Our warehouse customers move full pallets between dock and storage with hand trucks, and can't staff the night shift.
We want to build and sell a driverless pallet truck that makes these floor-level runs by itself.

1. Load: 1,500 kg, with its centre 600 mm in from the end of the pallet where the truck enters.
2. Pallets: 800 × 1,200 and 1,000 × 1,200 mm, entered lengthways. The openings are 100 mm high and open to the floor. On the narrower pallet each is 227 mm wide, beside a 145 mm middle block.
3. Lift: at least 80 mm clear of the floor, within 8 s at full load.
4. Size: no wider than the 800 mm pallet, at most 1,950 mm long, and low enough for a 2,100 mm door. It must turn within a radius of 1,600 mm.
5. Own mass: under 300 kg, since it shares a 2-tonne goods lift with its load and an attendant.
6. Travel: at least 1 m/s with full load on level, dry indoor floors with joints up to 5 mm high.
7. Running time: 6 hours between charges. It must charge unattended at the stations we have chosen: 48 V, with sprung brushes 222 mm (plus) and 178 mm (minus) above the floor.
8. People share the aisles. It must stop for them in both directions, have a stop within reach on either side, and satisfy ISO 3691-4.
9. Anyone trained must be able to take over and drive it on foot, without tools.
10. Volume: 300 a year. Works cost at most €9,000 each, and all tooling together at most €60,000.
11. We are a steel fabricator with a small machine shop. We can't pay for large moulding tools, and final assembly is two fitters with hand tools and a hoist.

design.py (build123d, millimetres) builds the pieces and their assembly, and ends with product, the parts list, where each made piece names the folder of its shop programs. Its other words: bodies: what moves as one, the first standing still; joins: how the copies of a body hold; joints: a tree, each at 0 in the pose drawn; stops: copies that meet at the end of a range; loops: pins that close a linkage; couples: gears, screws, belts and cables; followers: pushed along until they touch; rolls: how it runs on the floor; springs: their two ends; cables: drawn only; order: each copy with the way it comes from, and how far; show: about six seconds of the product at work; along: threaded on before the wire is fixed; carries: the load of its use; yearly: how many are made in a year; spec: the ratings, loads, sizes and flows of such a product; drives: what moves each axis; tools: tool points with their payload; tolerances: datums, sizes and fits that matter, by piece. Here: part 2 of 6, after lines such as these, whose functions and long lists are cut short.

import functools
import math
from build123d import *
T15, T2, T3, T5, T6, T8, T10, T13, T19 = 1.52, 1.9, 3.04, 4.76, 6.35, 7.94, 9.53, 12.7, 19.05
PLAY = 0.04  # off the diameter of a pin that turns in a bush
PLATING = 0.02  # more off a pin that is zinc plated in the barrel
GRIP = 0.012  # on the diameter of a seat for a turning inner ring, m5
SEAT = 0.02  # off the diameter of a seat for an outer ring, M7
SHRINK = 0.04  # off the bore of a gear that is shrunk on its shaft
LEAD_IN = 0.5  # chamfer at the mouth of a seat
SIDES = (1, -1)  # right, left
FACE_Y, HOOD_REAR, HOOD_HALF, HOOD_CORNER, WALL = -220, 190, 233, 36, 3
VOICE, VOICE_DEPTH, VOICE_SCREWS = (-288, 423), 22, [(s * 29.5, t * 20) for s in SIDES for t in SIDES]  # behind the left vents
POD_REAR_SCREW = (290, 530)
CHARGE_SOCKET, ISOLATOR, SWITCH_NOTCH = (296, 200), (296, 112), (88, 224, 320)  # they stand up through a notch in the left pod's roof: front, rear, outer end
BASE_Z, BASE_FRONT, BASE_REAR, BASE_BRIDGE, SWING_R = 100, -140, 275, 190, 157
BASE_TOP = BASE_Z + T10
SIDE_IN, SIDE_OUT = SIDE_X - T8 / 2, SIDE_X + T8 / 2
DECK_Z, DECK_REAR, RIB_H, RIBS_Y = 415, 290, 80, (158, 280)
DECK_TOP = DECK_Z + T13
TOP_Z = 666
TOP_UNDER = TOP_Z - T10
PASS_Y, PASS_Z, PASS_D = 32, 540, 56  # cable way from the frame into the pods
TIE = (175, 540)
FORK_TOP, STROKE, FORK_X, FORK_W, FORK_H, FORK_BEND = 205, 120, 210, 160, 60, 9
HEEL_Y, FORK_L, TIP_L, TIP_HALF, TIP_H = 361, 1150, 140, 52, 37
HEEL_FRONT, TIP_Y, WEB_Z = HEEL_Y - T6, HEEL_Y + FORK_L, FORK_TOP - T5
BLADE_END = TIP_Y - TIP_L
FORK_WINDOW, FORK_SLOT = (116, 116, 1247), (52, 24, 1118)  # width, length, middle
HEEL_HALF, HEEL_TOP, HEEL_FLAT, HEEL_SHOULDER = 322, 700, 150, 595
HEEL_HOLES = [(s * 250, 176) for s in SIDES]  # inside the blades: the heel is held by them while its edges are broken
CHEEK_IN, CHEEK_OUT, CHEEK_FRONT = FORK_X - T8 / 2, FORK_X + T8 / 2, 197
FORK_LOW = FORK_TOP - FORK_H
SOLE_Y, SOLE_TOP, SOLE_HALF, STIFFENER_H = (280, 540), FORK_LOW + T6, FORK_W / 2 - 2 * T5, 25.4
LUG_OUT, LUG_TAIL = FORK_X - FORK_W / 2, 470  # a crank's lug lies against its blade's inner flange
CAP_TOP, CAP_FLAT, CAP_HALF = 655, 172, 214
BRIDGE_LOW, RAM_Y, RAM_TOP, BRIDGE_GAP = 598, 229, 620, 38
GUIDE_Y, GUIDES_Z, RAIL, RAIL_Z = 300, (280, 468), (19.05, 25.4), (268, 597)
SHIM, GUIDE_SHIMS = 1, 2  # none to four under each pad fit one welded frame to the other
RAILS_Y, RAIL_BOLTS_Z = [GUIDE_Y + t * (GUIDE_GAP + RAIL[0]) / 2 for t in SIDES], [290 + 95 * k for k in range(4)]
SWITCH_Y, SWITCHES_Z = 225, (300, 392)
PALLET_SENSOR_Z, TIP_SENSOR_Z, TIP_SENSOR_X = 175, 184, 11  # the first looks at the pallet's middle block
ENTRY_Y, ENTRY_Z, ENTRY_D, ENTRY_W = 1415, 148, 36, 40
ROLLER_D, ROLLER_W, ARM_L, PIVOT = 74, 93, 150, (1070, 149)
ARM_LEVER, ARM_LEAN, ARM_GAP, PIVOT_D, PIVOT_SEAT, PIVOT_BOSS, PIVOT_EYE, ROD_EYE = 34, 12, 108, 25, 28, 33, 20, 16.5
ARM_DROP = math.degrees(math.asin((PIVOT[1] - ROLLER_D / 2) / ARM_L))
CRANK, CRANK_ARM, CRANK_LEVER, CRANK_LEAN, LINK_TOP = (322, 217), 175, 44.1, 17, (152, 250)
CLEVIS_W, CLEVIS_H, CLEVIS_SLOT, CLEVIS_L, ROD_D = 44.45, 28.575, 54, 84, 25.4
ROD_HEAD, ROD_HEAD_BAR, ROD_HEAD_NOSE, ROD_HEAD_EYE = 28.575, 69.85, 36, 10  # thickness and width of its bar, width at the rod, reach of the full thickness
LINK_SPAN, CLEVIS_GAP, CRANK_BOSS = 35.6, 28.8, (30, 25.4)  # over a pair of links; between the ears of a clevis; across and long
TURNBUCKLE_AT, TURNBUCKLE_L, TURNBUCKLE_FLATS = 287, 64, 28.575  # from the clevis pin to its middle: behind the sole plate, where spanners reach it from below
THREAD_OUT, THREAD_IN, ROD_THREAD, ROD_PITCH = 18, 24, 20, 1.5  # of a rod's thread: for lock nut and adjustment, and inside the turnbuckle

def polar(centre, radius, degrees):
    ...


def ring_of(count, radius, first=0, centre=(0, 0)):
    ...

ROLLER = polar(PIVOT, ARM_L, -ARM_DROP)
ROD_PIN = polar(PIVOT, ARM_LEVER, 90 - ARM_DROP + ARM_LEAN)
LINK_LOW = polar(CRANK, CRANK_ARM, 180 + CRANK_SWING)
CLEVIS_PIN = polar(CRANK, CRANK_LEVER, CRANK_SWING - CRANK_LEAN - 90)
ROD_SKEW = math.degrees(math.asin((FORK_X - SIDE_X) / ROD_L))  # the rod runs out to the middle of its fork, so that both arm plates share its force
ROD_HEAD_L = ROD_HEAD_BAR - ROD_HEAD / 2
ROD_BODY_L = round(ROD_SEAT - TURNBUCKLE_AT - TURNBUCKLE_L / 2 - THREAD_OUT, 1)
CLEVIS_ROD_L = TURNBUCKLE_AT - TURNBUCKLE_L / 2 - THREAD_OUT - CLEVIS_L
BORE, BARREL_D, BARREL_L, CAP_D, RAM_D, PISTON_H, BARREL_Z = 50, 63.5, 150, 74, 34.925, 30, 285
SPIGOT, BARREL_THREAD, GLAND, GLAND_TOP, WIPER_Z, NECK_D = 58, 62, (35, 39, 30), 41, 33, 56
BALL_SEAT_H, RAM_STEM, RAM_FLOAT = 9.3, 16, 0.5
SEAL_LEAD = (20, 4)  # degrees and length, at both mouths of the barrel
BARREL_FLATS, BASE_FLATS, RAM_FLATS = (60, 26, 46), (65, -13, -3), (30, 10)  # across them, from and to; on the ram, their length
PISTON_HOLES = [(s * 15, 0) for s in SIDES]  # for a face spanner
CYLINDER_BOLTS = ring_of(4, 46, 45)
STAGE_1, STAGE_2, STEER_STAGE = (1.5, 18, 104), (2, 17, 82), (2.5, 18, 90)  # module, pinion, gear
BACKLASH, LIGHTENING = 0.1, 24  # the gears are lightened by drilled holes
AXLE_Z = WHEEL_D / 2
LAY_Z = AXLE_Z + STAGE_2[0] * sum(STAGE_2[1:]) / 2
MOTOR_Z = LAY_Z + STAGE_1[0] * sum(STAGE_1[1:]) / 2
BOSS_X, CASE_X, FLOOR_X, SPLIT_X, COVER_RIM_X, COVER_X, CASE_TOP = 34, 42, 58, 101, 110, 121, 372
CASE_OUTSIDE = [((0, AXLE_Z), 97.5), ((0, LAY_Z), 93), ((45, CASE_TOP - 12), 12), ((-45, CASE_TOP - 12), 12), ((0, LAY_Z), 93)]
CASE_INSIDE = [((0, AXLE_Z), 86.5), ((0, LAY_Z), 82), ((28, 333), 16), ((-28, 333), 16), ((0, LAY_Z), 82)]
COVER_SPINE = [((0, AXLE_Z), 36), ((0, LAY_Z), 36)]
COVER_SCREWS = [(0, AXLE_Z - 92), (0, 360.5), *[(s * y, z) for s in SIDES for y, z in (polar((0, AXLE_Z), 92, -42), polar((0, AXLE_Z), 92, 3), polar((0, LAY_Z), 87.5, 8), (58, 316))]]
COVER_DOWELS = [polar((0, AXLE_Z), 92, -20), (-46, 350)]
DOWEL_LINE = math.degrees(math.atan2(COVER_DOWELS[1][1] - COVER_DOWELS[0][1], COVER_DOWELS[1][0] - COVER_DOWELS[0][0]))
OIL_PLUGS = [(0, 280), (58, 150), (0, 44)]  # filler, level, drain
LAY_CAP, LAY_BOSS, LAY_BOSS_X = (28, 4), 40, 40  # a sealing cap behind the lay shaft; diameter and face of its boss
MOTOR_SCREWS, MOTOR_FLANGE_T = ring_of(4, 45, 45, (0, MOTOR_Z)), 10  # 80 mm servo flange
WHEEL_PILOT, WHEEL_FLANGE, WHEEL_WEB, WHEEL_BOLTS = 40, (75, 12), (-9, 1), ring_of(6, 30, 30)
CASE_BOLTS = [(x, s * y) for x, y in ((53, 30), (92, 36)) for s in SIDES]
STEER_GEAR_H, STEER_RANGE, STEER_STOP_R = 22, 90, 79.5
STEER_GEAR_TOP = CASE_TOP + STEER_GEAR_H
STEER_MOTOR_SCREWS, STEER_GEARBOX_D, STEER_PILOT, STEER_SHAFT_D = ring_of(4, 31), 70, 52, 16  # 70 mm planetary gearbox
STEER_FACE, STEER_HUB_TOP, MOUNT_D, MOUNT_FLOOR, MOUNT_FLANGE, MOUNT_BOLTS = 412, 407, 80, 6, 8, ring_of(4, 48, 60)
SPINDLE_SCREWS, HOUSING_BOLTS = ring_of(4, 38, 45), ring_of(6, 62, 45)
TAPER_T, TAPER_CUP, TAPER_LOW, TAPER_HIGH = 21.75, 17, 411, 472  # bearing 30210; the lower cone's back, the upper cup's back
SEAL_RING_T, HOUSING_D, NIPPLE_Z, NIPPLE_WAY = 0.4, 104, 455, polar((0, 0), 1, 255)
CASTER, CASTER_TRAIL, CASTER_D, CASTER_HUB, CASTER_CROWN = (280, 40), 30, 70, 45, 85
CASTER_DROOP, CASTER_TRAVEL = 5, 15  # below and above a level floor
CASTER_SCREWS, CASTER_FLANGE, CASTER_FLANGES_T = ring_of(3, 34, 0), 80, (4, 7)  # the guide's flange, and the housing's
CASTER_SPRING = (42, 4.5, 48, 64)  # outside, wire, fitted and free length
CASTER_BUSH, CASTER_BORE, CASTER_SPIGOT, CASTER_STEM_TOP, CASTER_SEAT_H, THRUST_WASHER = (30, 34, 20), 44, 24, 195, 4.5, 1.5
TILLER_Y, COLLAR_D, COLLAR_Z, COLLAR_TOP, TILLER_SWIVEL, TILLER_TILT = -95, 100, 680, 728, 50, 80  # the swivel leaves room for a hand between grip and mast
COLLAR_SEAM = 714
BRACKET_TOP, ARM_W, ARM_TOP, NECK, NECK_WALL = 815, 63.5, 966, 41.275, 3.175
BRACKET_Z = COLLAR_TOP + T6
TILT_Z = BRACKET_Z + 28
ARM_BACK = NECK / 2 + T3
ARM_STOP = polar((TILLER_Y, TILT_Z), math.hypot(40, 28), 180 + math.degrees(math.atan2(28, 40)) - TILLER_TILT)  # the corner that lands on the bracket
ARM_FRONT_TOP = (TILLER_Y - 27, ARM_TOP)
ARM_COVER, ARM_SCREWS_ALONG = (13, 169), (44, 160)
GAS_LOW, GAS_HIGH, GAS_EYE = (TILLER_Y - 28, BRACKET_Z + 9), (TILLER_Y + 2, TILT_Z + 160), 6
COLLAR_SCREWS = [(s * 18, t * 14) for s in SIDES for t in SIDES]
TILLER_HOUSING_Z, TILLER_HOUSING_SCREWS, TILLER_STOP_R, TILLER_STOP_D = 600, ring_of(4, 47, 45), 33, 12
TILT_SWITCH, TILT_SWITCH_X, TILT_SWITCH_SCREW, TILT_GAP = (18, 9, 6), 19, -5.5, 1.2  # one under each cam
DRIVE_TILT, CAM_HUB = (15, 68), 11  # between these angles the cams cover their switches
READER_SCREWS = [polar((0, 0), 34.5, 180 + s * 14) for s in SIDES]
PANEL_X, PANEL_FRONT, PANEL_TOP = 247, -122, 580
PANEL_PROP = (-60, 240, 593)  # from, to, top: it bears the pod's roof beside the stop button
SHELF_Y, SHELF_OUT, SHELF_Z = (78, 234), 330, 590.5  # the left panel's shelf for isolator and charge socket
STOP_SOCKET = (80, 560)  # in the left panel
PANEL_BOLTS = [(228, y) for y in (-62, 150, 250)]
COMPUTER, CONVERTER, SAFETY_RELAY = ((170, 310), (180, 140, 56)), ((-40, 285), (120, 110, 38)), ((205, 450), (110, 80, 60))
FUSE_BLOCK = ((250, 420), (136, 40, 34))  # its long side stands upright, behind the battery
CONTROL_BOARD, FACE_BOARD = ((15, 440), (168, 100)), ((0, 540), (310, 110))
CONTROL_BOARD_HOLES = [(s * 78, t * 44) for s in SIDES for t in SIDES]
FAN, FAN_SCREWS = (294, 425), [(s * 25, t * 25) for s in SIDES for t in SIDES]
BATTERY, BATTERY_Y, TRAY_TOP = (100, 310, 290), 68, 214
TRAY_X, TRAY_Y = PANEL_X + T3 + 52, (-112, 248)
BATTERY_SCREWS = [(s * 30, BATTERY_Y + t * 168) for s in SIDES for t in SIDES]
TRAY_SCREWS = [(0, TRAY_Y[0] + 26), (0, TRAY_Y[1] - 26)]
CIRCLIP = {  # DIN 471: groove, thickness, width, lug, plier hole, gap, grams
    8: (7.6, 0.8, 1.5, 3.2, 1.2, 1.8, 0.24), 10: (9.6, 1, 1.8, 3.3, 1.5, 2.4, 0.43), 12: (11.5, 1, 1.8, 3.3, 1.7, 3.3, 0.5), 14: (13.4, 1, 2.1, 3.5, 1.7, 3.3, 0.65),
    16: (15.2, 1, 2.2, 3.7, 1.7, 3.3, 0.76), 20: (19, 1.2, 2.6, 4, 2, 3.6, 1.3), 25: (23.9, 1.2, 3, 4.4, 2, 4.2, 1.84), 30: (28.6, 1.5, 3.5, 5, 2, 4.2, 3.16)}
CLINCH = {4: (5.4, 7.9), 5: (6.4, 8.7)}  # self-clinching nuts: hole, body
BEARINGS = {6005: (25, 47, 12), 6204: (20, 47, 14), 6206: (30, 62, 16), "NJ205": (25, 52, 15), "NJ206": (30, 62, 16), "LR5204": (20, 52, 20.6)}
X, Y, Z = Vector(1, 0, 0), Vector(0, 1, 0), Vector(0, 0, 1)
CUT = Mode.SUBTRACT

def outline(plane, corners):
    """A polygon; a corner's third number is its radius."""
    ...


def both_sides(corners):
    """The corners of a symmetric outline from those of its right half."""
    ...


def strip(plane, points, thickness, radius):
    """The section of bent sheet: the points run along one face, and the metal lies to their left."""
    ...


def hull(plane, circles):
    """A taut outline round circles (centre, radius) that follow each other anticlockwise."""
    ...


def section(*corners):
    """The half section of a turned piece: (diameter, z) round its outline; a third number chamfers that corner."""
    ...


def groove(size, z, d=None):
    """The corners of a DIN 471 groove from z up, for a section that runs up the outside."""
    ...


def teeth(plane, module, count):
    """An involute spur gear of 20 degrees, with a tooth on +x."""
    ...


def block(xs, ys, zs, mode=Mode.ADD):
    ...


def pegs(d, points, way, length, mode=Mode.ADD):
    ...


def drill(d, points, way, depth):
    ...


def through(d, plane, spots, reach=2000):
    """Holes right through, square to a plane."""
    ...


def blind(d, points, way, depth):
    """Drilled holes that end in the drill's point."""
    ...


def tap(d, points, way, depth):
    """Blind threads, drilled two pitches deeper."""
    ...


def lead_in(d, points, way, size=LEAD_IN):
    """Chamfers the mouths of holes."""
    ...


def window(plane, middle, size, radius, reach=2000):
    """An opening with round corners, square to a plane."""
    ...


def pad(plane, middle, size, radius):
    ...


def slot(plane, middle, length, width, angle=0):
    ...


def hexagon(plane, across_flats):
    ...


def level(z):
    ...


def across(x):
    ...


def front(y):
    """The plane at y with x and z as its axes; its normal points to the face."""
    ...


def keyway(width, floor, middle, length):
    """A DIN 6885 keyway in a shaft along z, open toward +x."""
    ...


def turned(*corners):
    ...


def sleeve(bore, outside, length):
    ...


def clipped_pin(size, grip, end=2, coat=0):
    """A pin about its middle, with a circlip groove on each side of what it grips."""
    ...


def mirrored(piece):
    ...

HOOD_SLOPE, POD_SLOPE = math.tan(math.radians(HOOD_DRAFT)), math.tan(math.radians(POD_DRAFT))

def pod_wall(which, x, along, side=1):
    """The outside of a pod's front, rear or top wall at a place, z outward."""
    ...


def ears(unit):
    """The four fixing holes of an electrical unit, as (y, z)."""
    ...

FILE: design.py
# ---------------------------------------------------------------- pod panels and battery tray
def pod_panel():
    """The right-hand panel without its equipment: a foot toward the frame, a flange behind the vents, and one that the pod's rear wall is screwed to."""
    rear = pod_wall("rear", *POD_REAR_SCREW).offset(-WALL)
    rear_y = lambda x: rear.origin.Y - (x - rear.origin.X) * POD_SLOPE
    with BuildPart() as panel:
        extrude(strip(front(PANEL_FRONT + 30), [(CHEEK_OUT + 5, BASE_TOP), (PANEL_X + T3, BASE_TOP), (PANEL_X + T3, 140)], T3, T3), -(BASE_REAR - PANEL_FRONT - 38))
        block((PANEL_X, PANEL_X + T3), (PANEL_FRONT + 10, BASE_REAR), (130, PANEL_TOP))
        block((PANEL_X, PANEL_X + T3), PANEL_PROP[:2], (PANEL_TOP, PANEL_PROP[2]))
        extrude(strip(level(POD_REAR_SCREW[1] - 25), [(306, rear_y(306)), (PANEL_X, rear_y(PANEL_X)), (PANEL_X, BASE_REAR - 10)], T3, T3), 50)
        extrude(strip(level(FAN[1] - 36), [(PANEL_X, PANEL_FRONT + 20), (PANEL_X, PANEL_FRONT), (FAN[0] + 34, PANEL_FRONT)], T3, T3), 72)
        through(CLINCH[5][0], rear, [(0, 0)], 8)
        through(6.6, level(BASE_TOP), PANEL_BOLTS, 8)
        through(PASS_D, across(PANEL_X), [(PASS_Y, PASS_Z)], 8)
        through(6.6, across(PANEL_X), [TIE], 8)
        window(level(BASE_TOP), CASTER, (CASTER_FLANGE + 4,) * 2, 5, 22)  # room for the caster's flange
    return panel.part


def make_right_panel():
    (y, z), _ = CONTROL_BOARD
    with BuildPart() as panel:
        add(pod_panel())
        through(57, front(PANEL_FRONT), [FAN], 8)
        through(CLINCH[4][0], front(PANEL_FRONT), [(FAN[0] + x, FAN[1] + v) for x, v in FAN_SCREWS], 8)
        through(CLINCH[4][0], across(PANEL_X), [spot for unit in (COMPUTER, CONVERTER, SAFETY_RELAY) for spot in ears(unit)], 8)
        through(3, across(PANEL_X), [(y + u, z + v) for u, v in CONTROL_BOARD_HOLES], 8)
    return panel.part


FUSE_BLOCK_EARS = ears((FUSE_BLOCK[0], (FUSE_BLOCK[1][1], FUSE_BLOCK[1][0], 0)))


def make_left_panel():
    start, end = SHELF_Y
    with BuildPart() as panel:
        add(mirrored(pod_panel()))
        window(across(-PANEL_X), (80, 345), (290, 250), 30, 8)
        block((-PANEL_X - T3, -PANEL_X), (start - 8, BASE_REAR), (PANEL_TOP, PANEL_PROP[2]), CUT)
        extrude(strip(front(end), [(-PANEL_X, PANEL_TOP), (-PANEL_X, SHELF_Z), (-SHELF_OUT, SHELF_Z)], T3, T3), end - start)
        through(25.5, level(SHELF_Z), [(-x, y) for x, y in (CHARGE_SOCKET, ISOLATOR)], 8)
        through(12.5, across(-PANEL_X), [STOP_SOCKET], 8)
        through(CLINCH[4][0], across(-PANEL_X), FUSE_BLOCK_EARS, 8)
        through(3.4, front(PANEL_FRONT), [(VOICE[0] + x, VOICE[1] + z) for x, z in VOICE_SCREWS], 8)
    return panel.part


def make_panel_tie():
    return sleeve(6.6, 12.7, PANEL_X - SIDE_OUT)


def make_battery_tray():
    (y0, y1), half = TRAY_Y, BATTERY[0] / 2
    with BuildPart() as tray:
        extrude(strip(across(-half), [(y1 - 38, BASE_TOP), (y1, BASE_TOP), (y1, TRAY_TOP), (y0, TRAY_TOP), (y0, BASE_TOP), (y0 + 38, BASE_TOP)], T3, T3), 2 * half)
        through(6.6, level(BASE_TOP), TRAY_SCREWS, 8)
        through(16, level(TRAY_TOP), TRAY_SCREWS, 8)  # for the driver
        through(CLINCH[5][0], level(TRAY_TOP), BATTERY_SCREWS, 8)
    return tray.part


# ---------------------------------------------------------------- fork frame
def blade_line(grow=0.0):
    return both_sides([(FORK_W / 2 + grow, FORK_TOP - FORK_H - 30), (FORK_W / 2 + grow, FORK_TOP)])


def blade(side):
    y, lobe, low = PIVOT[0], PIVOT[1] - PIVOT_EYE, FORK_LOW
    with BuildPart() as piece:
        extrude(strip(front(HEEL_Y), blade_line(), T5, FORK_BEND), -(BLADE_END - HEEL_Y))
        extrude(outline(across(0), [(HEEL_FRONT - 1, 0), (BLADE_END + 1, 0), (BLADE_END + 1, low), (y + 70, low, 40), (y + 22, lobe, 40), (y - 22, lobe, 40), (y - 70, low, 40), (HEEL_FRONT - 1, low)]), FORK_W, both=True, mode=CUT)
        window(level(FORK_TOP), (0, FORK_WINDOW[2]), FORK_WINDOW[:2], 22, 8)
        window(level(FORK_TOP), (-side * 32, FORK_SLOT[2]), FORK_SLOT[:2], 8, 8)
        through(PIVOT_BOSS + 0.2, across(0), [PIVOT])
    return piece.part


def make_right_blade():
    return blade(1)


def make_left_blade():
    return blade(-1)


def make_pivot_doubler():
    """Its spigot is welded through the blade's flange while it is rough bored. The four bush seats are then bored in line."""
    return turned((PIVOT_SEAT, -T5), (PIVOT_BOSS, -T5, 0.5), (PIVOT_BOSS, 0), (2 * PIVOT_EYE, 0), (2 * PIVOT_EYE, T6, 0.5), (PIVOT_SEAT, T6, LEAD_IN))


def make_blade_stiffener():
    """Flat bar inside a flange, from the heel to the pivot: it takes the rod's push."""
    with BuildPart() as bar:
        block((-T5 / 2, T5 / 2), (HEEL_Y, PIVOT[0] - PIVOT_EYE - 1), (FORK_LOW, FORK_LOW + STIFFENER_H))
    return bar.part


def make_sole_plate():
    """It closes both fork roots to boxes, and joins them as a beam ahead of the heel. The cheeks are welded through its slots."""
    (start, end), inner, outer = SOLE_Y, FORK_X - SOLE_HALF, FORK_X + SOLE_HALF
    with BuildPart() as sole:
        extrude(outline(level(FORK_LOW), both_sides([(CHEEK_OUT + 4, start, 10), (outer, HEEL_FRONT - 8, 10), (outer, end), (inner, end), (inner, HEEL_Y)])), T6)
        for middle in [(s * FORK_X, end - y) for s in SIDES for y in (40, 120)]:
            extrude(slot(level(FORK_LOW), middle, 56, 6.5, 90), T6, mode=CUT)
    return sole.part


def tip_line():
    return both_sides([(FORK_W / 2, BLADE_END), (TIP_HALF, TIP_Y)])


def make_tip_plate():
    with BuildPart() as plate:
        extrude(outline(level(WEB_Z), both_sides([tip_line()[0], (*tip_line()[1], 40)])), T5)
    return plate.part


def make_tip_skirt():
    """The inner edges of its ends stand on the blade's flanges, and leave a vee for the butt welds."""
    low, (root, nose, *_) = FORK_LOW, map(Vector, tip_line())
    start = root + (nose - root).normalized() * T5 * (root.X - nose.X) / TIP_L
    with BuildPart() as skirt:
        extrude(strip(level(low), both_sides([(start.X, start.Y), (nose.X, nose.Y)]), T5, 40 - T5), WEB_Z - low)
        extrude(outline(across(0), [(BLADE_END + 8, low), (TIP_Y + 1, low - 1), (TIP_Y + 1, FORK_TOP - TIP_H), (TIP_Y - 40, FORK_TOP - TIP_H)]), FORK_W, both=True, mode=CUT)
        through(12, front(TIP_Y), [(s * TIP_SENSOR_X, TIP_SENSOR_Z) for s in SIDES], 8)  # M12 x 1, for sensor and camera
    return skirt.part


def make_entry_lug():
    with BuildPart() as lug:
        extrude(outline(across(-T5 / 2), [(ENTRY_Y - 12, ENTRY_Z - 12, 10), (ENTRY_Y + 12, ENTRY_Z - 12, 10), (ENTRY_Y + 16, WEB_Z), (ENTRY_Y - 16, WEB_Z)]), T5)
        through(10, across(0), [(ENTRY_Y, ENTRY_Z)])
    return lug.part


def make_entry_roller():
    return turned((10.2, -ENTRY_W / 2, 0.5), (ENTRY_D, -ENTRY_W / 2, 1.5), (ENTRY_D, ENTRY_W / 2, 1.5), (10.2, ENTRY_W / 2, 0.5))


ENTRY_GRIP = ENTRY_W + 1 + 2 * T5 + 0.8


def make_entry_pin():
    return clipped_pin(10, ENTRY_GRIP, coat=PLATING)


def make_heel_plate():
    """The bulkhead of both blades. It stands on the sole plate, and is notched for lug, rod and cheek only."""
    sole, inner, outer = FORK_X + SOLE_HALF + 0.2, LUG_OUT - T13 - 0.2, CHEEK_OUT + 0.2
    foot = [(inner, SOLE_TOP), (inner, WEB_Z), (outer, WEB_Z), (outer, SOLE_TOP), (sole, SOLE_TOP), (sole, FORK_LOW)]
    with BuildPart() as heel:
        extrude(outline(front(HEEL_Y), both_sides([*foot, (HEEL_HALF, FORK_LOW, 5), (HEEL_HALF, HEEL_SHOULDER, 10), (HEEL_FLAT, HEEL_TOP, 10)])), T6)
        through(12, front(HEEL_Y), [(0, PALLET_SENSOR_Z)], 10)  # M12 x 1
        through(6.6, front(HEEL_Y), HEEL_HOLES, 10)
    return heel.part


def cap_under(x):
    """The underside of the bridge cap's shoulder."""
    return CAP_TOP - T3 * math.sqrt(2) - (x - CAP_FLAT)


def make_cheek():
    (start, end), top = SOLE_Y, cap_under(CHEEK_OUT)
    with BuildPart() as cheek:
        extrude(outline(across(-T8 / 2), [(start, SOLE_TOP), (end, SOLE_TOP), (end, WEB_Z), (HEEL_FRONT, WEB_Z), (HEEL_FRONT, top), (CHEEK_FRONT, top), (CHEEK_FRONT, 270, 30), (250, 235, 30)]), T8)
        through(25, across(0), [CRANK])
        through(11, across(0), [(y, z) for y in RAILS_Y for z in RAIL_BOLTS_Z])
        window(across(0), (SWITCH_Y, (SWITCHES_Z[0] + SWITCHES_Z[1] + STROKE) / 2), (26, SWITCHES_Z[1] + STROKE - SWITCHES_Z[0] - 12), 10)  # its ends work the lift switches
    return cheek.part


def make_crank_lug():
    """With the cheek it holds a crank's shaft in double shear. Its tail passes through the heel, and is welded along the blade's inner flange."""
    start, top = CRANK[0] - 30, CRANK[1] + 30
    with BuildPart() as lug:
        extrude(outline(across(-T13 / 2), [(start, SOLE_TOP), (LUG_TAIL, SOLE_TOP), (LUG_TAIL, SOLE_TOP + 20), (HEEL_Y + 45, WEB_Z, 60), (HEEL_FRONT, WEB_Z), (HEEL_FRONT, top), (start, top, 28)]), T13)
        through(25, across(0), [CRANK])
        through(28, across(0), [CLEVIS_PIN])  # the clevis pin goes in through it
    return lug.part


def make_guide_rail():
    """The front rails are set to the rollers with a feeler gauge, in the play of their bolts."""
    with BuildPart() as rail:
        block((-RAIL[1] / 2, RAIL[1] / 2), (-RAIL[0] / 2, RAIL[0] / 2), RAIL_Z)
        through(10, across(0), [(0, z) for z in RAIL_BOLTS_Z])
    return rail.part


def make_bridge_rib():
    with BuildPart() as rib:
        extrude(outline(front(T13 / 2), both_sides([(CHEEK_IN, BRIDGE_LOW), (CHEEK_IN, cap_under(CHEEK_IN)), (CAP_FLAT - T3 * (math.sqrt(2) - 1), CAP_TOP - T3, 6)])), T13)
    return rib.part


def make_ram_pad():
    with BuildPart() as plate:
        block((-45, 45), (RAM_Y - BRIDGE_GAP / 2, RAM_Y + BRIDGE_GAP / 2), (RAM_TOP, RAM_TOP + T13))
        through(RAM_STEM + 4, Plane.XY, [(0, RAM_Y)])  # the ram's stem floats in it
    return plate.part


def make_bridge_cap():
    with BuildPart() as cap:
        extrude(strip(front(HEEL_FRONT), both_sides([(CAP_HALF, CAP_TOP - CAP_HALF + CAP_FLAT), (CAP_FLAT, CAP_TOP)]), T3, 6), HEEL_FRONT - CHEEK_FRONT)
        through(32, Plane.XY, [(0, RAM_Y)])  # for the ram's screw and washer
    return cap.part


# ---------------------------------------------------------------- cranks, links, rods and roller arms
CRANK_X, CRANK_ROOM = (CHEEK_IN + LUG_OUT) / 2, (CHEEK_IN - LUG_OUT) / 2  # the middle between cheek and lug, and the way to each
CRANK_TUBE_HALF = CRANK_ROOM - SHIM - 1.8
LINK_GRIP = LINK_SPAN + 0.4
CRANK_SPAN = 2 * CRANK_ROOM + T8 + T13
CRANK_GRIP = CRANK_SPAN + 2 * (SHIM + 0.3)  # its four shims change places between inside and outside, as the welded gap needs
CLEVIS_GRIP = CLEVIS_W + 0.8


def make_crank_shaft():
    return clipped_pin(25, CRANK_GRIP, 2.5)


def make_crank_tube():
    """Bored for its bushes once the crank is welded."""
    half = CRANK_TUBE_HALF
    return turned((28, -half, LEAD_IN), (38.1, -half), (38.1, half), (28, half, LEAD_IN))


def make_crank_plate():
    with BuildPart() as plate:
        extrude(hull(across(-T19 / 2), [(LINK_LOW, 17), (CRANK, 30)]), T19)
        extrude(hull(across(-T19 / 2), [(CLEVIS_PIN, 20), (CRANK, 29)]), T19)
        through(38.4, across(0), [CRANK])
        through(CRANK_BOSS[0] + 0.2, across(0), [CLEVIS_PIN])
        through(18, across(0), [LINK_LOW])
        lead_in(18, [(T19 / 2, *LINK_LOW)], -X)
    return plate.part


def make_crank_boss():
    d, half = CRANK_BOSS[0], CRANK_BOSS[1] / 2
    return turned((23, -half, LEAD_IN), (d, -half, 0.5), (d, half, 0.5), (23, half, LEAD_IN))


def make_lift_link():
    with BuildPart() as link:
        extrude(hull(across(-T8 / 2), [(LINK_LOW, 16), (LINK_TOP, 16)]), T8)
        through(16, across(0), [LINK_LOW, LINK_TOP])
    return link.part


def make_link_pin():
    return clipped_pin(16, LINK_GRIP)


def make_clevis_pin():
    return clipped_pin(20, CLEVIS_GRIP, 1.6)


CLEVIS_WAY = Vector(polar((0, 0), 1, 90 - ROD_SKEW))


def make_clevis():
    """The pin lies along x at the origin; the rod leaves along +y, a little toward +x."""
    with BuildPart() as clevis:
        block((-CLEVIS_W / 2, CLEVIS_W / 2), (-16, CLEVIS_L + 5), (-CLEVIS_H / 2, CLEVIS_H / 2))
        split(bisect_by=Plane(CLEVIS_WAY * CLEVIS_L, z_dir=CLEVIS_WAY), keep=Keep.BOTTOM)
        window(Plane.XY, (0, CLEVIS_SLOT - 50), (CLEVIS_GAP, 100), 6)
        through(20, across(0), [(0, 0)])
        drill(20, [CLEVIS_WAY * (CLEVIS_SLOT - 8)], CLEVIS_WAY, CLEVIS_L)  # for its rod's spigot
    return clevis.part


ROD_END, CLEVIS_ROD_END = (body + THREAD_OUT + THREAD_IN for body in (ROD_BODY_L, CLEVIS_ROD_L))


def threaded_end(shoulder):
    """The corners of a rod's end: shoulder, relief and thread."""
    end, relief = shoulder + THREAD_OUT + THREAD_IN, ROD_THREAD - 2.4
    return [(ROD_D, shoulder, 0.5), (relief, shoulder), (relief, shoulder + 3), (ROD_THREAD, shoulder + 3), (ROD_THREAD, end, 1.2), (0, end)]


def make_push_rod():
    """From its head, where it is mitred, z toward the turnbuckle; right-hand thread."""
    with BuildPart() as rod:
        revolve(section((0, -2), (ROD_D, -2), *threaded_end(ROD_BODY_L)), Axis.Z)
        split(bisect_by=Plane.XY.rotated((0, -ROD_SKEW, 0)), keep=Keep.TOP)
    return rod.part


def make_clevis_rod():
    """From the clevis that it is welded to, z toward the turnbuckle; left-hand thread."""
    return turned((0, -25), (19.8, -25, 1), (19.8, 0), (ROD_D, 0, 1), *threaded_end(CLEVIS_ROD_L))


TURNBUCKLE_THREAD = THREAD_IN + 3


def make_turnbuckle():
    """Left-hand thread at z = 0, right-hand at the other end. It levels its fork with every pin in place: a twelfth of a turn moves the roller 1 mm."""
    with BuildPart() as sleeve_nut:
        extrude(hexagon(Plane.XY, TURNBUCKLE_FLATS), TURNBUCKLE_L)
        through(ROD_THREAD, Plane.XY, [(0, 0)])
        drill(ROD_THREAD + 0.6, [(0, 0, TURNBUCKLE_THREAD)], Z, TURNBUCKLE_L - 2 * TURNBUCKLE_THREAD)
    return sleeve_nut.part


ROD_HEAD_HALF = ARM_GAP / 2 - 1.8  # the bushes' flanges take the rod's side thrust


def rod_head_plan():
    corners = [(ROD_HEAD / 2, ROD_HEAD_HALF), (-ROD_HEAD / 2, ROD_HEAD_HALF), (-ROD_HEAD_L, ROD_HEAD_NOSE / 2)]
    return outline(Plane.XZ, [*corners, *[(x, -z) for x, z in corners[::-1]]])


def make_rod_head():
    """A solid wedge that spreads the rod's force to both bushes. Its underside is relieved to pass over the pivot pin."""
    with BuildPart() as head:
        extrude(rod_head_plan(), ROD_HEAD / 2, both=True)
        block((-ROD_HEAD_L, -ROD_HEAD_EYE), (-ROD_HEAD, -ROD_D / 2), (-ROD_HEAD_HALF, ROD_HEAD_HALF), CUT)
        through(23, Plane.XY, [(0, 0)])
        for side in SIDES:
            lead_in(23, [(0, 0, side * ROD_HEAD_HALF)], -side * Z)
    return head.part


def make_arm_plate():
    with BuildPart() as plate:
        extrude(hull(across(-T13 / 2), [(PIVOT, PIVOT_EYE), (ROLLER, 18), (ROD_PIN, ROD_EYE)]), T13)
        through(PIVOT_D, across(0), [PIVOT])
        through(20, across(0), [ROLLER, ROD_PIN])
        for at, way in ARM_PINS:  # right through, so that a punch drives the pins out
            drill(5, [Vector(0, *at) + way * 25], -way, 90)
    return plate.part


ARM_PINS = [(at, Vector(0, *polar((0, 0), 1, angle - ARM_DROP))) for at, angle in ((PIVOT, 225), (ROLLER, 270))]  # spring pins: shaft, and the way out


def make_arm_tie():
    return turned((0, -ARM_GAP / 2), (25.4, -ARM_GAP / 2), (25.4, ARM_GAP / 2), (0, ARM_GAP / 2))


ARM_PLATE_X = (ARM_GAP + T13) / 2
ARM_WIDE = ARM_GAP + 2 * T13
ROD_PIN_GRIP = ARM_WIDE + 0.8


def pinned_axle(d, length):
    with BuildPart() as axle:
        revolve(section((0, -length / 2), (d - PLAY, -length / 2, 0.8), (d - PLAY, length / 2, 0.8), (0, length / 2)), Axis.Z)
        through(5, across(0), [(0, s * ARM_PLATE_X) for s in SIDES])
    return axle.part


def make_pivot_pin():
    return pinned_axle(PIVOT_D, FORK_W)


def make_roller_axle():
    return pinned_axle(20, ARM_WIDE + 6)


def make_rod_pin():
    return clipped_pin(20, ROD_PIN_GRIP, 1.6)


def make_roller_spacer():
    long = (ARM_GAP - ROLLER_W) / 2 - 0.3
    return turned((20.2, 0), (27, 0, 0.3), (27, long, 0.3), (20.2, long))


# ---------------------------------------------------------------- lift cylinder, built and pressure tested on the bench
def flats(across_them, low, high):
    """For a spanner, on a round piece about z."""
    for side in SIDES:
        block((side * across_them / 2, side * across_them), (-across_them, across_them), (low, high), CUT)


def make_barrel():
    """Both ends have a spigot and a thread M62 x 1.5, which is fitted with thread lock; an O-ring seals the lower one. The piston enters from below, the heel of its seal first."""
    angle, lead = SEAL_LEAD
    end = [(BORE, lead), (BORE + 2 * lead * math.tan(math.radians(angle)), 0), (SPIGOT - PLAY, 0, 1), (SPIGOT - PLAY, 8), (BARREL_THREAD, 8, 1), (BARREL_THREAD, 20), (BARREL_THREAD - 2.4, 20), (BARREL_THREAD - 2.4, 23), (BARREL_D, 23)]
    with BuildPart() as barrel:
        revolve(section(*end, *[(c[0], BARREL_L - c[1], *c[2:]) for c in end[::-1]]), Axis.Z)
        flats(*BARREL_FLATS)
    return barrel.part


def make_cylinder_base():
    """The floor of the bore is z = 0; the port is M14 x 1.5."""
    d, relief = BARREL_THREAD, BARREL_THREAD + 0.4
    with BuildPart() as base:
        revolve(section((14, -13), (CAP_D, -13, 1), (CAP_D, 20, 1), (d, 20), (d, 10.5), (relief, 10.5), (relief, 7.5), (SPIGOT, 7.5), (SPIGOT, 5.4), (SPIGOT + 4, 5.4), (SPIGOT + 4, 2), (SPIGOT, 2), (SPIGOT, 0), (14, 0)), Axis.Z)
        flats(*BASE_FLATS)
    return base.part


HEAD_FLANGE, BREATHER = DECK_TOP - BARREL_Z - BARREL_L, (22.5, 13)

def make_cylinder_head():
    """The roof of the bore is z = 0. The ram runs in a bush, and clears the steel. A face spanner takes the bolt holes."""
    d, relief, (_, seat, long), clear, (x, z) = BARREL_THREAD, BARREL_THREAD + 0.4, GLAND, 36, BREATHER
    with BuildPart() as head:
        revolve(section((d, -20), (CAP_D, -20, 1), (CAP_D, HEAD_FLANGE), (110, HEAD_FLANGE, 0.5), (110, HEAD_FLANGE + 13, 0.5), (NECK_D, HEAD_FLANGE + 13), (NECK_D, GLAND_TOP, 1), (clear, GLAND_TOP, 0.5),
                        (clear, WIPER_Z + 5), (43, WIPER_Z + 5), (43, WIPER_Z), (clear, WIPER_Z), (clear, long), (seat, long), (seat, 0, LEAD_IN), (SPIGOT, 0), (SPIGOT, -7.5), (relief, -7.5), (relief, -10.5), (d, -10.5)), Axis.Z)
        through(9, Plane.XY, CYLINDER_BOLTS)
        drill(2, [(x, 0, 0)], Z, z + 2)  # breather, with the cross hole
        drill(2, [(x - 1, 0, z)], X, NECK_D)
    return head.part


def make_piston():
    """Grooves for the seal and the wear strip; thread M20 x 1.5, fitted with thread lock."""
    d = BORE - 0.3
    with BuildPart() as piston:
        revolve(section((0, 0), (d, 0, 1), (d, 4), (BORE - 10, 4), (BORE - 10, 12), (d, 12), (d, 16), (BORE - 3, 16), (BORE - 3, 26), (d, 26), (d, PISTON_H, 1), (0, PISTON_H)), Axis.Z)
        blind(18.5, [(0, 0, PISTON_H)], -Z, 20)
        drill(20, [(0, 0, PISTON_H)], -Z, 17)
        blind(5, [(*spot, 0) for spot in PISTON_HOLES], Z, 6)
    return piston.part


RAM_L = RAM_TOP - BALL_SEAT_H - BARREL_Z - BARREL_L
RAM_END = RAM_L + BALL_SEAT_H + T13 + RAM_FLOAT


def make_ram():
    """Its shoulder pushes the bridge through a ball seat. The screw clamps its washer on the stem only, so the forks' guides take all side load."""
    with BuildPart() as ram:
        revolve(section((0, -16), (20, -16, 1.2), (20, -3), (17.6, -3), (17.6, 0), (RAM_D, 0, 0.5), (RAM_D, RAM_L, 2), (RAM_STEM, RAM_L), (RAM_STEM, RAM_END, 0.5), (0, RAM_END)), Axis.Z)
        tap(10, [(0, 0, RAM_END)], -Z, 20)
        flats(RAM_FLATS[0], RAM_L - RAM_FLATS[1], RAM_L)  # they stay above the wiper
    return ram.part


# ---------------------------------------------------------------- traction gearbox; shafts and gears lie along their own z, which is the product's x
CASE_MOUTHS = [(62 - SEAT, FLOOR_X, AXLE_Z, -1), (47, FLOOR_X, LAY_Z, -1), (52, BOSS_X, AXLE_Z, 1), (LAY_CAP[0], LAY_BOSS_X, LAY_Z, 1), (70, CASE_X, MOTOR_Z, 1)]  # diameter, face, height, way in
COVER_SEATS = [(BEARINGS[size][1], BEARINGS[size][2] + 1.2, z) for size, z in (("NJ205", AXLE_Z), (6005, LAY_Z))]  # diameter, depth, height


def make_gear_case():
    """In case and cover, the bearing seats and the dowels' seats are finished in one set-up, so that any cover fits any case."""
    on = lambda x, spots: [(x, *spot) for spot in spots]
    with BuildPart() as case:
        extrude(hull(across(CASE_X), CASE_OUTSIDE), SPLIT_X - CASE_X)
        pegs(72, [(BOSS_X, 0, AXLE_Z)], X, CASE_X - BOSS_X)
        pegs(LAY_BOSS, [(LAY_BOSS_X, 0, LAY_Z)], X, CASE_X - LAY_BOSS_X)
        extrude(hull(across(FLOOR_X), CASE_INSIDE), SPLIT_X - FLOOR_X, mode=CUT)
        through(52, across(0), [(0, AXLE_Z)])  # shaft seal
        drill(62 - SEAT, [(FLOOR_X, 0, AXLE_Z)], -X, 15)  # bearing NJ206
        drill(47, [(FLOOR_X, 0, LAY_Z)], -X, 12)  # bearing 6005
        drill(38, [(FLOOR_X, 0, LAY_Z)], -X, 13)
        through(LAY_CAP[0], across(0), [(0, LAY_Z)])  # an anvil backs the lay shaft through it while the second bearing is pressed on; then the cap shuts it
        through(70, across(0), [(0, MOTOR_Z)])  # the motor's pilot
        for d, x, z, way in CASE_MOUTHS:
            lead_in(d, [(x, 0, z)], way * X)
        tap(6, on(CASE_X, MOTOR_SCREWS), X, 11.5)  # blind, so that the motor comes off with the oil left in
        tap(5, on(SPLIT_X, COVER_SCREWS), -X, 13)
        blind(6, on(SPLIT_X, COVER_DOWELS), -X, 9)
        tap(10, [(x, y, CASE_TOP) for x, y in CASE_BOLTS], -Z, 16)
    return case.part


def dowel_slot():
    """The second dowel only clocks the cover, so their distance needn't be held."""
    return slot(across(SPLIT_X), COVER_DOWELS[1], 7.5, 6, DOWEL_LINE)


def make_gear_cover():
    """Anaerobic flange sealant closes it on the case; the oil stands at the level plug, well below the motor."""
    with BuildPart() as cover:
        extrude(hull(across(SPLIT_X), CASE_OUTSIDE), COVER_RIM_X - SPLIT_X)
        extrude(hull(across(SPLIT_X), COVER_SPINE), COVER_X - SPLIT_X)
        for d, depth, z in COVER_SEATS:
            drill(d, [(SPLIT_X, 0, z)], X, depth)
            drill(d - 9, [(SPLIT_X, 0, z)], X, depth + 1)
            lead_in(d, [(SPLIT_X, 0, z)], X)
        through(5.5, across(0), COVER_SCREWS)
        through(6, across(0), COVER_DOWELS[:1])
        extrude(dowel_slot(), COVER_RIM_X - SPLIT_X, mode=CUT)
        through(10, across(0), OIL_PLUGS)
    return cover.part


GEAR_1_X, GEAR_2_X, LAY_HUB = (62, 75), (76, 98), (44, FLOOR_X + 1)
AXLE_KEY, LAY_KEY, MOTOR_KEY = sum(GEAR_2_X) / 2, 66.5, 68


def make_wheel_axle():
    """The wheel is bolted to its flange."""
    face, (flange, thick), end = WHEEL_WEB[1], WHEEL_FLANGE, SPLIT_X + 1 + BEARINGS["NJ205"][2]
    with BuildPart() as axle:
        revolve(section((0, WHEEL_WEB[0] + 1), (WHEEL_PILOT - PLAY, WHEEL_WEB[0] + 1, 1), (WHEEL_PILOT - PLAY, face), (flange, face, 0.5), (flange, face + thick, 0.5), (41, face + thick), (35, face + thick + 3), (35, CASE_X + 1, 0.5),
                        (30 + GRIP, CASE_X + 1), *groove(30, GEAR_2_X[1], 30 + GRIP), (30 + GRIP, SPLIT_X + 1, 0.4), (25 + GRIP, SPLIT_X + 1), (25 + GRIP, end, 0.8), (0, end)), Axis.Z)
        keyway(8, 11, AXLE_KEY, 20)
        through(8, Plane.XY, WHEEL_BOLTS)
    return axle.part


def make_axle_spacer():
    return turned((30.1, FLOOR_X + 1, LEAD_IN), (37, FLOOR_X + 1, 0.3), (37, GEAR_2_X[0], 0.3), (30.1, GEAR_2_X[0], LEAD_IN))


def keyed_bore(d, ends, width, floor):
    """A gear's bore, with a lead-in at each end and a DIN 6885 keyway toward +x."""
    through(d, Plane.XY, [(0, 0)])
    for z, way in zip(ends, (Z, -Z)):
        lead_in(d, [(0, 0, z)], way)
    block((0, floor), (-width / 2, width / 2), (ends[0] - 1, ends[1] + 1), CUT)


def make_axle_gear():
    """The shrink fit carries the brake's torque, and the key backs it up."""
    with BuildPart() as gear:
        extrude(teeth(level(GEAR_2_X[0]), STAGE_2[0], STAGE_2[2]), GEAR_2_X[1] - GEAR_2_X[0])
        keyed_bore(30 - SHRINK, GEAR_2_X, 8, 18.3)
        through(LIGHTENING, Plane.XY, ring_of(6, 50, 30))
    return gear.part


def make_lay_shaft():
    with BuildPart() as shaft:
        revolve(section((0, FLOOR_X - 12), (25 + GRIP, FLOOR_X - 12, 0.8), (25 + GRIP, GEAR_1_X[1]), (28.6, GEAR_1_X[1]), (28.6, SPLIT_X + 1), (25 + GRIP, SPLIT_X + 1),
                        (25 + GRIP, SPLIT_X + 13, 0.8), (0, SPLIT_X + 13)), Axis.Z)
        extrude(teeth(level(GEAR_1_X[1]), *STAGE_2[:2]), GEAR_2_X[1] + 1 - GEAR_1_X[1])
        keyway(8, 8.5, LAY_KEY, 14)
    return shaft.part


def make_lay_gear():
    with BuildPart() as gear:
        extrude(teeth(level(GEAR_1_X[0]), STAGE_1[0], STAGE_1[2]), GEAR_1_X[1] - GEAR_1_X[0])
        pegs(LAY_HUB[0], [(0, 0, LAY_HUB[1])], Z, GEAR_1_X[0] - LAY_HUB[1])
        keyed_bore(25 - SHRINK, (LAY_HUB[1], GEAR_1_X[1]), 8, 15.8)
        through(LIGHTENING, Plane.XY, ring_of(6, 48, 30))
    return gear.part


def make_motor_pinion():
    with BuildPart() as pinion:
        extrude(teeth(level(GEAR_1_X[0] - 2), *STAGE_1[:2]), 16)
        keyed_bore(12, (GEAR_1_X[0] - 2, GEAR_1_X[1] + 1), 4, 7.8)
    return pinion.part


# ---------------------------------------------------------------- steering
def make_steering_gear():
    with BuildPart() as gear:
        extrude(teeth(level(CASE_TOP), STEER_STAGE[0], STEER_STAGE[2]), STEER_GEAR_H)
        through(40, Plane.XY, [(0, 0)])
        through(11, Plane.XY, SPINDLE_SCREWS + CASE_BOLTS)
        through(12, Plane.XY, [(0, STEER_STOP_R)])
        through(LIGHTENING, Plane.XY, [polar((0, 0), 78, a) for a in range(120, 300, 30)])
    return gear.part


def make_steering_pinion():
    with BuildPart() as pinion:
        extrude(teeth(level(CASE_TOP + 1), *STEER_STAGE[:2]), STEER_GEAR_H)
        pegs(30, [(0, 0, STEER_GEAR_TOP)], Z, STEER_HUB_TOP - STEER_GEAR_TOP)
        keyed_bore(STEER_SHAFT_D, (CASE_TOP + 1, STEER_HUB_TOP), 5, 10.3)
    return pinion.part


def make_steering_mount():
    """A cup that is bolted from above, and lifts out with the motor and its pinion."""
    low, high, pilot, inside = STEER_FACE - MOUNT_FLOOR, DECK_TOP + MOUNT_FLANGE, STEER_PILOT + 0.1, STEER_GEARBOX_D + 2
    with BuildPart() as mount:
        revolve(section((pilot, low), (MOUNT_D, low, 1), (MOUNT_D, DECK_TOP), (110, DECK_TOP, 0.5), (110, high, 0.5), (inside, high, 1), (inside, STEER_FACE), (pilot, STEER_FACE, 0.5)), Axis.Z)
        through(5.5, Plane.XY, STEER_MOTOR_SCREWS)
        through(7.5, Plane.XY, MOUNT_BOLTS)
    return mount.part


SPINDLE_THREAD, SPINDLE_TOP = TAPER_HIGH + TAPER_T - 1.5, TAPER_HIGH + TAPER_T + 14


def make_steering_spindle():
    """Hollow for the motor's cables; thread M50 x 1.5 at the top. The lower cone is pressed on, and the upper one slides, g6, so that the nut sets the preload."""
    z, shoulder = STEER_GEAR_TOP, TAPER_LOW - SEAL_RING_T
    with BuildPart() as spindle:
        revolve(section((32, z - 8, 1), (40 - 1.5 * PLAY, z - 8, 0.8), (40 - 1.5 * PLAY, z), (100, z, 0.5), (100, z + 14, 0.5), (60, z + 14), (60, shoulder), (50 + SEAT, shoulder),
                        (50 + SEAT, TAPER_LOW + TAPER_T), (50 - SEAT, TAPER_LOW + TAPER_T + 1), (50 - SEAT, SPINDLE_THREAD - 1), (50, SPINDLE_THREAD), (50, SPINDLE_TOP, 1.2), (32, SPINDLE_TOP, 1.5)), Axis.Z)
        through(10, Plane.XY, SPINDLE_SCREWS)
    return spindle.part


def make_steering_housing():
    low, high, cup = TAPER_LOW + TAPER_T, TAPER_HIGH + TAPER_CUP, 90 - 1.5 * SEAT
    with BuildPart() as housing:
        revolve(section((cup, DECK_Z - 1, 0.8), (110, DECK_Z - 1, 1), (110, DECK_TOP), (140, DECK_TOP, 0.5), (140, DECK_TOP + 12, 0.5), (HOUSING_D, DECK_TOP + 12), (HOUSING_D, high, 1), (cup, high, 0.8), (cup, TAPER_HIGH), (82, TAPER_HIGH), (82, low), (cup, low)), Axis.Z)
        through(9, Plane.XY, HOUSING_BOLTS)
        drill(6, [(0, 0, NIPPLE_Z)], Vector(NIPPLE_WAY), HOUSING_D)  # for the grease nipple
    return housing.part


# ---------------------------------------------------------------- casters
CASTER_HALF = CASTER_HUB / 2 + 0.25 + T5
CASTER_GUIDE_H = CASTER_BUSH[2] + 0.5
CASTER_CLIP = BASE_Z + CASTER_GUIDE_H + CASTER_DROOP
CASTER_ROOF = CASTER_CLIP + CASTER_SEAT_H + CASTER_SPRING[2]
CASTER_JOINT, CASTER_HOUSING_TOP = BASE_TOP + CASTER_FLANGES_T[0], CASTER_ROOF + CASTER_GUIDE_H


def make_caster_crown():
    with BuildPart() as crown:
        extrude(pad(level(CASTER_CROWN - T8), (0, 12), (2 * CASTER_HALF + 4, 72), 5), T8)
        through(CASTER_SPIGOT + 0.2, Plane.XY, [(0, 0)])
    return crown.part


def make_caster_leg():
    with BuildPart() as leg:
        extrude(outline(across(-T5 / 2), [(-21, CASTER_CROWN - T8), (16, CASTER_D / 2 - 14, 12), (45, CASTER_D / 2 - 14, 12), (45, CASTER_CROWN - T8)]), T5)
        through(12, across(0), [(CASTER_TRAIL, CASTER_D / 2)])
    return leg.part


def make_caster_stem():
    """It slides and turns in two bushes, one under the spring and one over it, so far apart that a step as high as its travel doesn't lock it."""
    size = CASTER_BUSH[0]
    d, low = size - PLAY, CASTER_CROWN - T8
    return turned((0, low), (CASTER_SPIGOT, low, 2), (CASTER_SPIGOT, CASTER_CROWN), (d, CASTER_CROWN), *groove(size, CASTER_CLIP, d), (d, CASTER_STEM_TOP, 0.8), (0, CASTER_STEM_TOP))


def make_caster_guide():
    """It holds the lower bush, and centres the housing."""
    seat, top = CASTER_BUSH[1], BASE_Z + CASTER_GUIDE_H
    with BuildPart() as guide:
        revolve(section((seat, BASE_Z, 0.5), (CASTER_BORE, BASE_Z, 0.5), (CASTER_BORE, BASE_TOP), (CASTER_FLANGE, BASE_TOP, 0.5), (CASTER_FLANGE, CASTER_JOINT, 0.5), (CASTER_BORE - PLAY, CASTER_JOINT),
                        (CASTER_BORE - PLAY, top, 0.5), (seat, top, 0.5)), Axis.Z)
        through(6.6, Plane.XY, CASTER_SCREWS)
    return guide.part


def make_caster_housing():
    seat, outside, flange = CASTER_BUSH[1], CASTER_BORE + 10, CASTER_JOINT + CASTER_FLANGES_T[1]
    with BuildPart() as housing:
        revolve(section((CASTER_BORE, CASTER_JOINT, 0.5), (CASTER_FLANGE, CASTER_JOINT, 0.5), (CASTER_FLANGE, flange, 0.5), (outside, flange), (outside, CASTER_HOUSING_TOP, 1), (seat, CASTER_HOUSING_TOP, 0.5),
                        (seat, CASTER_ROOF), (CASTER_BORE, CASTER_ROOF)), Axis.Z)
        through(6.6, Plane.XY, CASTER_SCREWS)
    return housing.part


def make_caster_spring_seat():
    """It lies on the stem's circlip and lets the stem turn under the spring; its skirt lands on the guide when the caster droops."""
    bore, outside, clip = CASTER_BUSH[0] + 0.2, CASTER_BORE - 0.6, CIRCLIP[CASTER_BUSH[0]][1]
    return turned((39.5, 0), (outside, 0, 0.3), (outside, CASTER_SEAT_H, 0.3), (bore, CASTER_SEAT_H, 0.3), (bore, clip), (39.5, clip))


def make_caster_spring():
    outside, wire, fitted, _ = CASTER_SPRING
    return sleeve(outside - 2 * wire, outside, fitted)


CASTER_GRIP = 2 * CASTER_HALF + 0.8


def make_caster_axle():
    return clipped_pin(12, CASTER_GRIP, coat=PLATING)


# ---------------------------------------------------------------- tiller
def make_tiller_housing():
    seat = BEARINGS[6206][1] - SEAT
    with BuildPart() as housing:
        revolve(section((seat, TILLER_HOUSING_Z, 0.5), (78, TILLER_HOUSING_Z, 0.5), (78, TOP_UNDER - 10), (108, TOP_UNDER - 10, 0.5), (108, TOP_UNDER, 0.5), (seat, TOP_UNDER, 0.5),
                        (seat, TOP_UNDER - 17), (54, TOP_UNDER - 17), (54, TILLER_HOUSING_Z + 16), (seat, TILLER_HOUSING_Z + 16)), Axis.Z)
        through(6.6, Plane.XY, TILLER_HOUSING_SCREWS)
        tap(3, [(x, y, TILLER_HOUSING_Z) for x, y in READER_SCREWS], Z, 7)
    return housing.part


def make_tiller_spindle():
    with BuildPart() as spindle:
        revolve(section((16, 584, 1), (30, 584, 0.8), *groove(30, TILLER_HOUSING_Z - 1.6), (30, TOP_UNDER - 1), (37, TOP_UNDER - 1), (37, TOP_Z + 2), (92, TOP_Z + 2, 0.5), (92, COLLAR_Z, 0.5), (16, COLLAR_Z, 1)), Axis.Z)
        through(8, Plane.XY, COLLAR_SCREWS)
        through(TILLER_STOP_D, Plane.XY, [(0, TILLER_STOP_R)])
    return spindle.part


def make_tiller_collar():
    with BuildPart() as collar:
        revolve(section((20, COLLAR_Z), (COLLAR_D, COLLAR_Z, 1), (COLLAR_D, COLLAR_SEAM), (COLLAR_D - 3, COLLAR_SEAM), (COLLAR_D - 3, COLLAR_SEAM + 2.5), (COLLAR_D, COLLAR_SEAM + 2.5),
                        (COLLAR_D, COLLAR_TOP, 2), (20, COLLAR_TOP)), Axis.Z)
        through(9, Plane.XY, COLLAR_SCREWS)
        blind(TILLER_STOP_D, [(0, TILLER_STOP_R, COLLAR_Z)], Z, 12)  # the stop pin's upper end
    return collar.part


BRACKET_IN = ARM_W / 2 + 1.5


def make_bracket_base():
    with BuildPart() as base:
        extrude(pad(level(COLLAR_TOP), (0, TILLER_Y - 3), (2 * (BRACKET_IN + T6) + 6, 82), 8), T6)
        through(9, Plane.XY, [(x, TILLER_Y + y) for x, y in COLLAR_SCREWS])
        through(16, Plane.XY, [(0, TILLER_Y)])
        through(3, Plane.XY, [(s * (TILT_SWITCH_X + TILT_SWITCH_SCREW), TILLER_Y) for s in SIDES])
    return base.part


def make_bracket_cheek():
    with BuildPart() as cheek:
        extrude(outline(across(-T6 / 2), [(TILLER_Y - 40, BRACKET_Z), (TILLER_Y + 36, BRACKET_Z), (TILLER_Y + 36, BRACKET_TOP, 14), (TILLER_Y - 26, BRACKET_TOP, 14), (TILLER_Y - 40, 770, 30)]), T6)
        through(14, across(0), [(TILLER_Y, TILT_Z)])
    return cheek.part


def make_spring_lug():
    y, z = GAS_LOW
    with BuildPart() as lug:
        extrude(outline(across(-T5 / 2), [(y - 10, BRACKET_Z), (y + 10, BRACKET_Z), (y + 10, z + 9, 8), (y - 10, z + 9, 8)]), T5)
        through(8, across(0), [GAS_LOW])
    return lug.part


ARM_FRONT = Plane((0, *ARM_STOP), x_dir=X, z_dir=X.cross(Vector(0, *ARM_FRONT_TOP) - Vector(0, *ARM_STOP)))  # the arm's open side: y up the arm, z toward the face
ARM_SCREWS = [(s * 21, along) for along in ARM_SCREWS_ALONG for s in SIDES]


def make_tiller_arm():
    """A channel, open to the front; upright, the lower edge of its back stands on the bracket."""
    back = TILLER_Y + ARM_BACK
    with BuildPart() as arm:
        extrude(strip(level(BRACKET_Z), both_sides([(ARM_W / 2, TILLER_Y - 45), (ARM_W / 2, back)]), T3, T3), ARM_TOP - BRACKET_Z)
        extrude(outline(across(0), [(back - 7, BRACKET_Z - 1), (back - 7, BRACKET_Z), (TILLER_Y + 8, TILT_Z - 15), (TILLER_Y - 15, TILT_Z - 15, 14), (TILLER_Y - 15, TILT_Z + 8), ARM_STOP, ARM_FRONT_TOP,
                                    (ARM_FRONT_TOP[0], ARM_TOP + 1), (TILLER_Y - 50, ARM_TOP + 1), (TILLER_Y - 50, BRACKET_Z - 1)]), ARM_W, both=True, mode=CUT)
        through(12, across(0), [(TILLER_Y, TILT_Z)])
        through(8, across(0), [GAS_HIGH])
    return arm.part


def make_tilt_cam():
    """Welded inside a side of the arm. Its lobe is an arc about the pin, so neither the angle nor the arm's side play changes the switch's gap."""
    radius, (first, last) = TILT_Z - BRACKET_Z - TILT_SWITCH[2] - TILT_GAP, (270 - angle for angle in DRIVE_TILT)
    with BuildPart() as cam:
        with BuildSketch(across(-T8 / 2)):
            Circle(radius)
            Polygon((0, 0), polar((0, 0), 2 * radius, last), polar((0, 0), 2 * radius, first), align=None, mode=Mode.INTERSECT)
            Circle(CAM_HUB)
        extrude(amount=T8)
        through(12.2, across(0), [(0, 0)])
    return cam.part


def make_arm_strip():
    with BuildPart() as piece:
        Box(ARM_W - 2 * T3, 14, T5, align=(Align.CENTER, Align.CENTER, Align.MAX))
        through(4, Plane.XY, [(x, 0) for x, _ in ARM_SCREWS[:2]])
    return piece.part


def make_arm_cover():
    with BuildPart() as cover:
        extrude(pad(Plane.XY, (0, sum(ARM_COVER) / 2), (ARM_W, ARM_COVER[1] - ARM_COVER[0]), 3), T15)
        through(4.5, Plane.XY, ARM_SCREWS)
    return cover.part
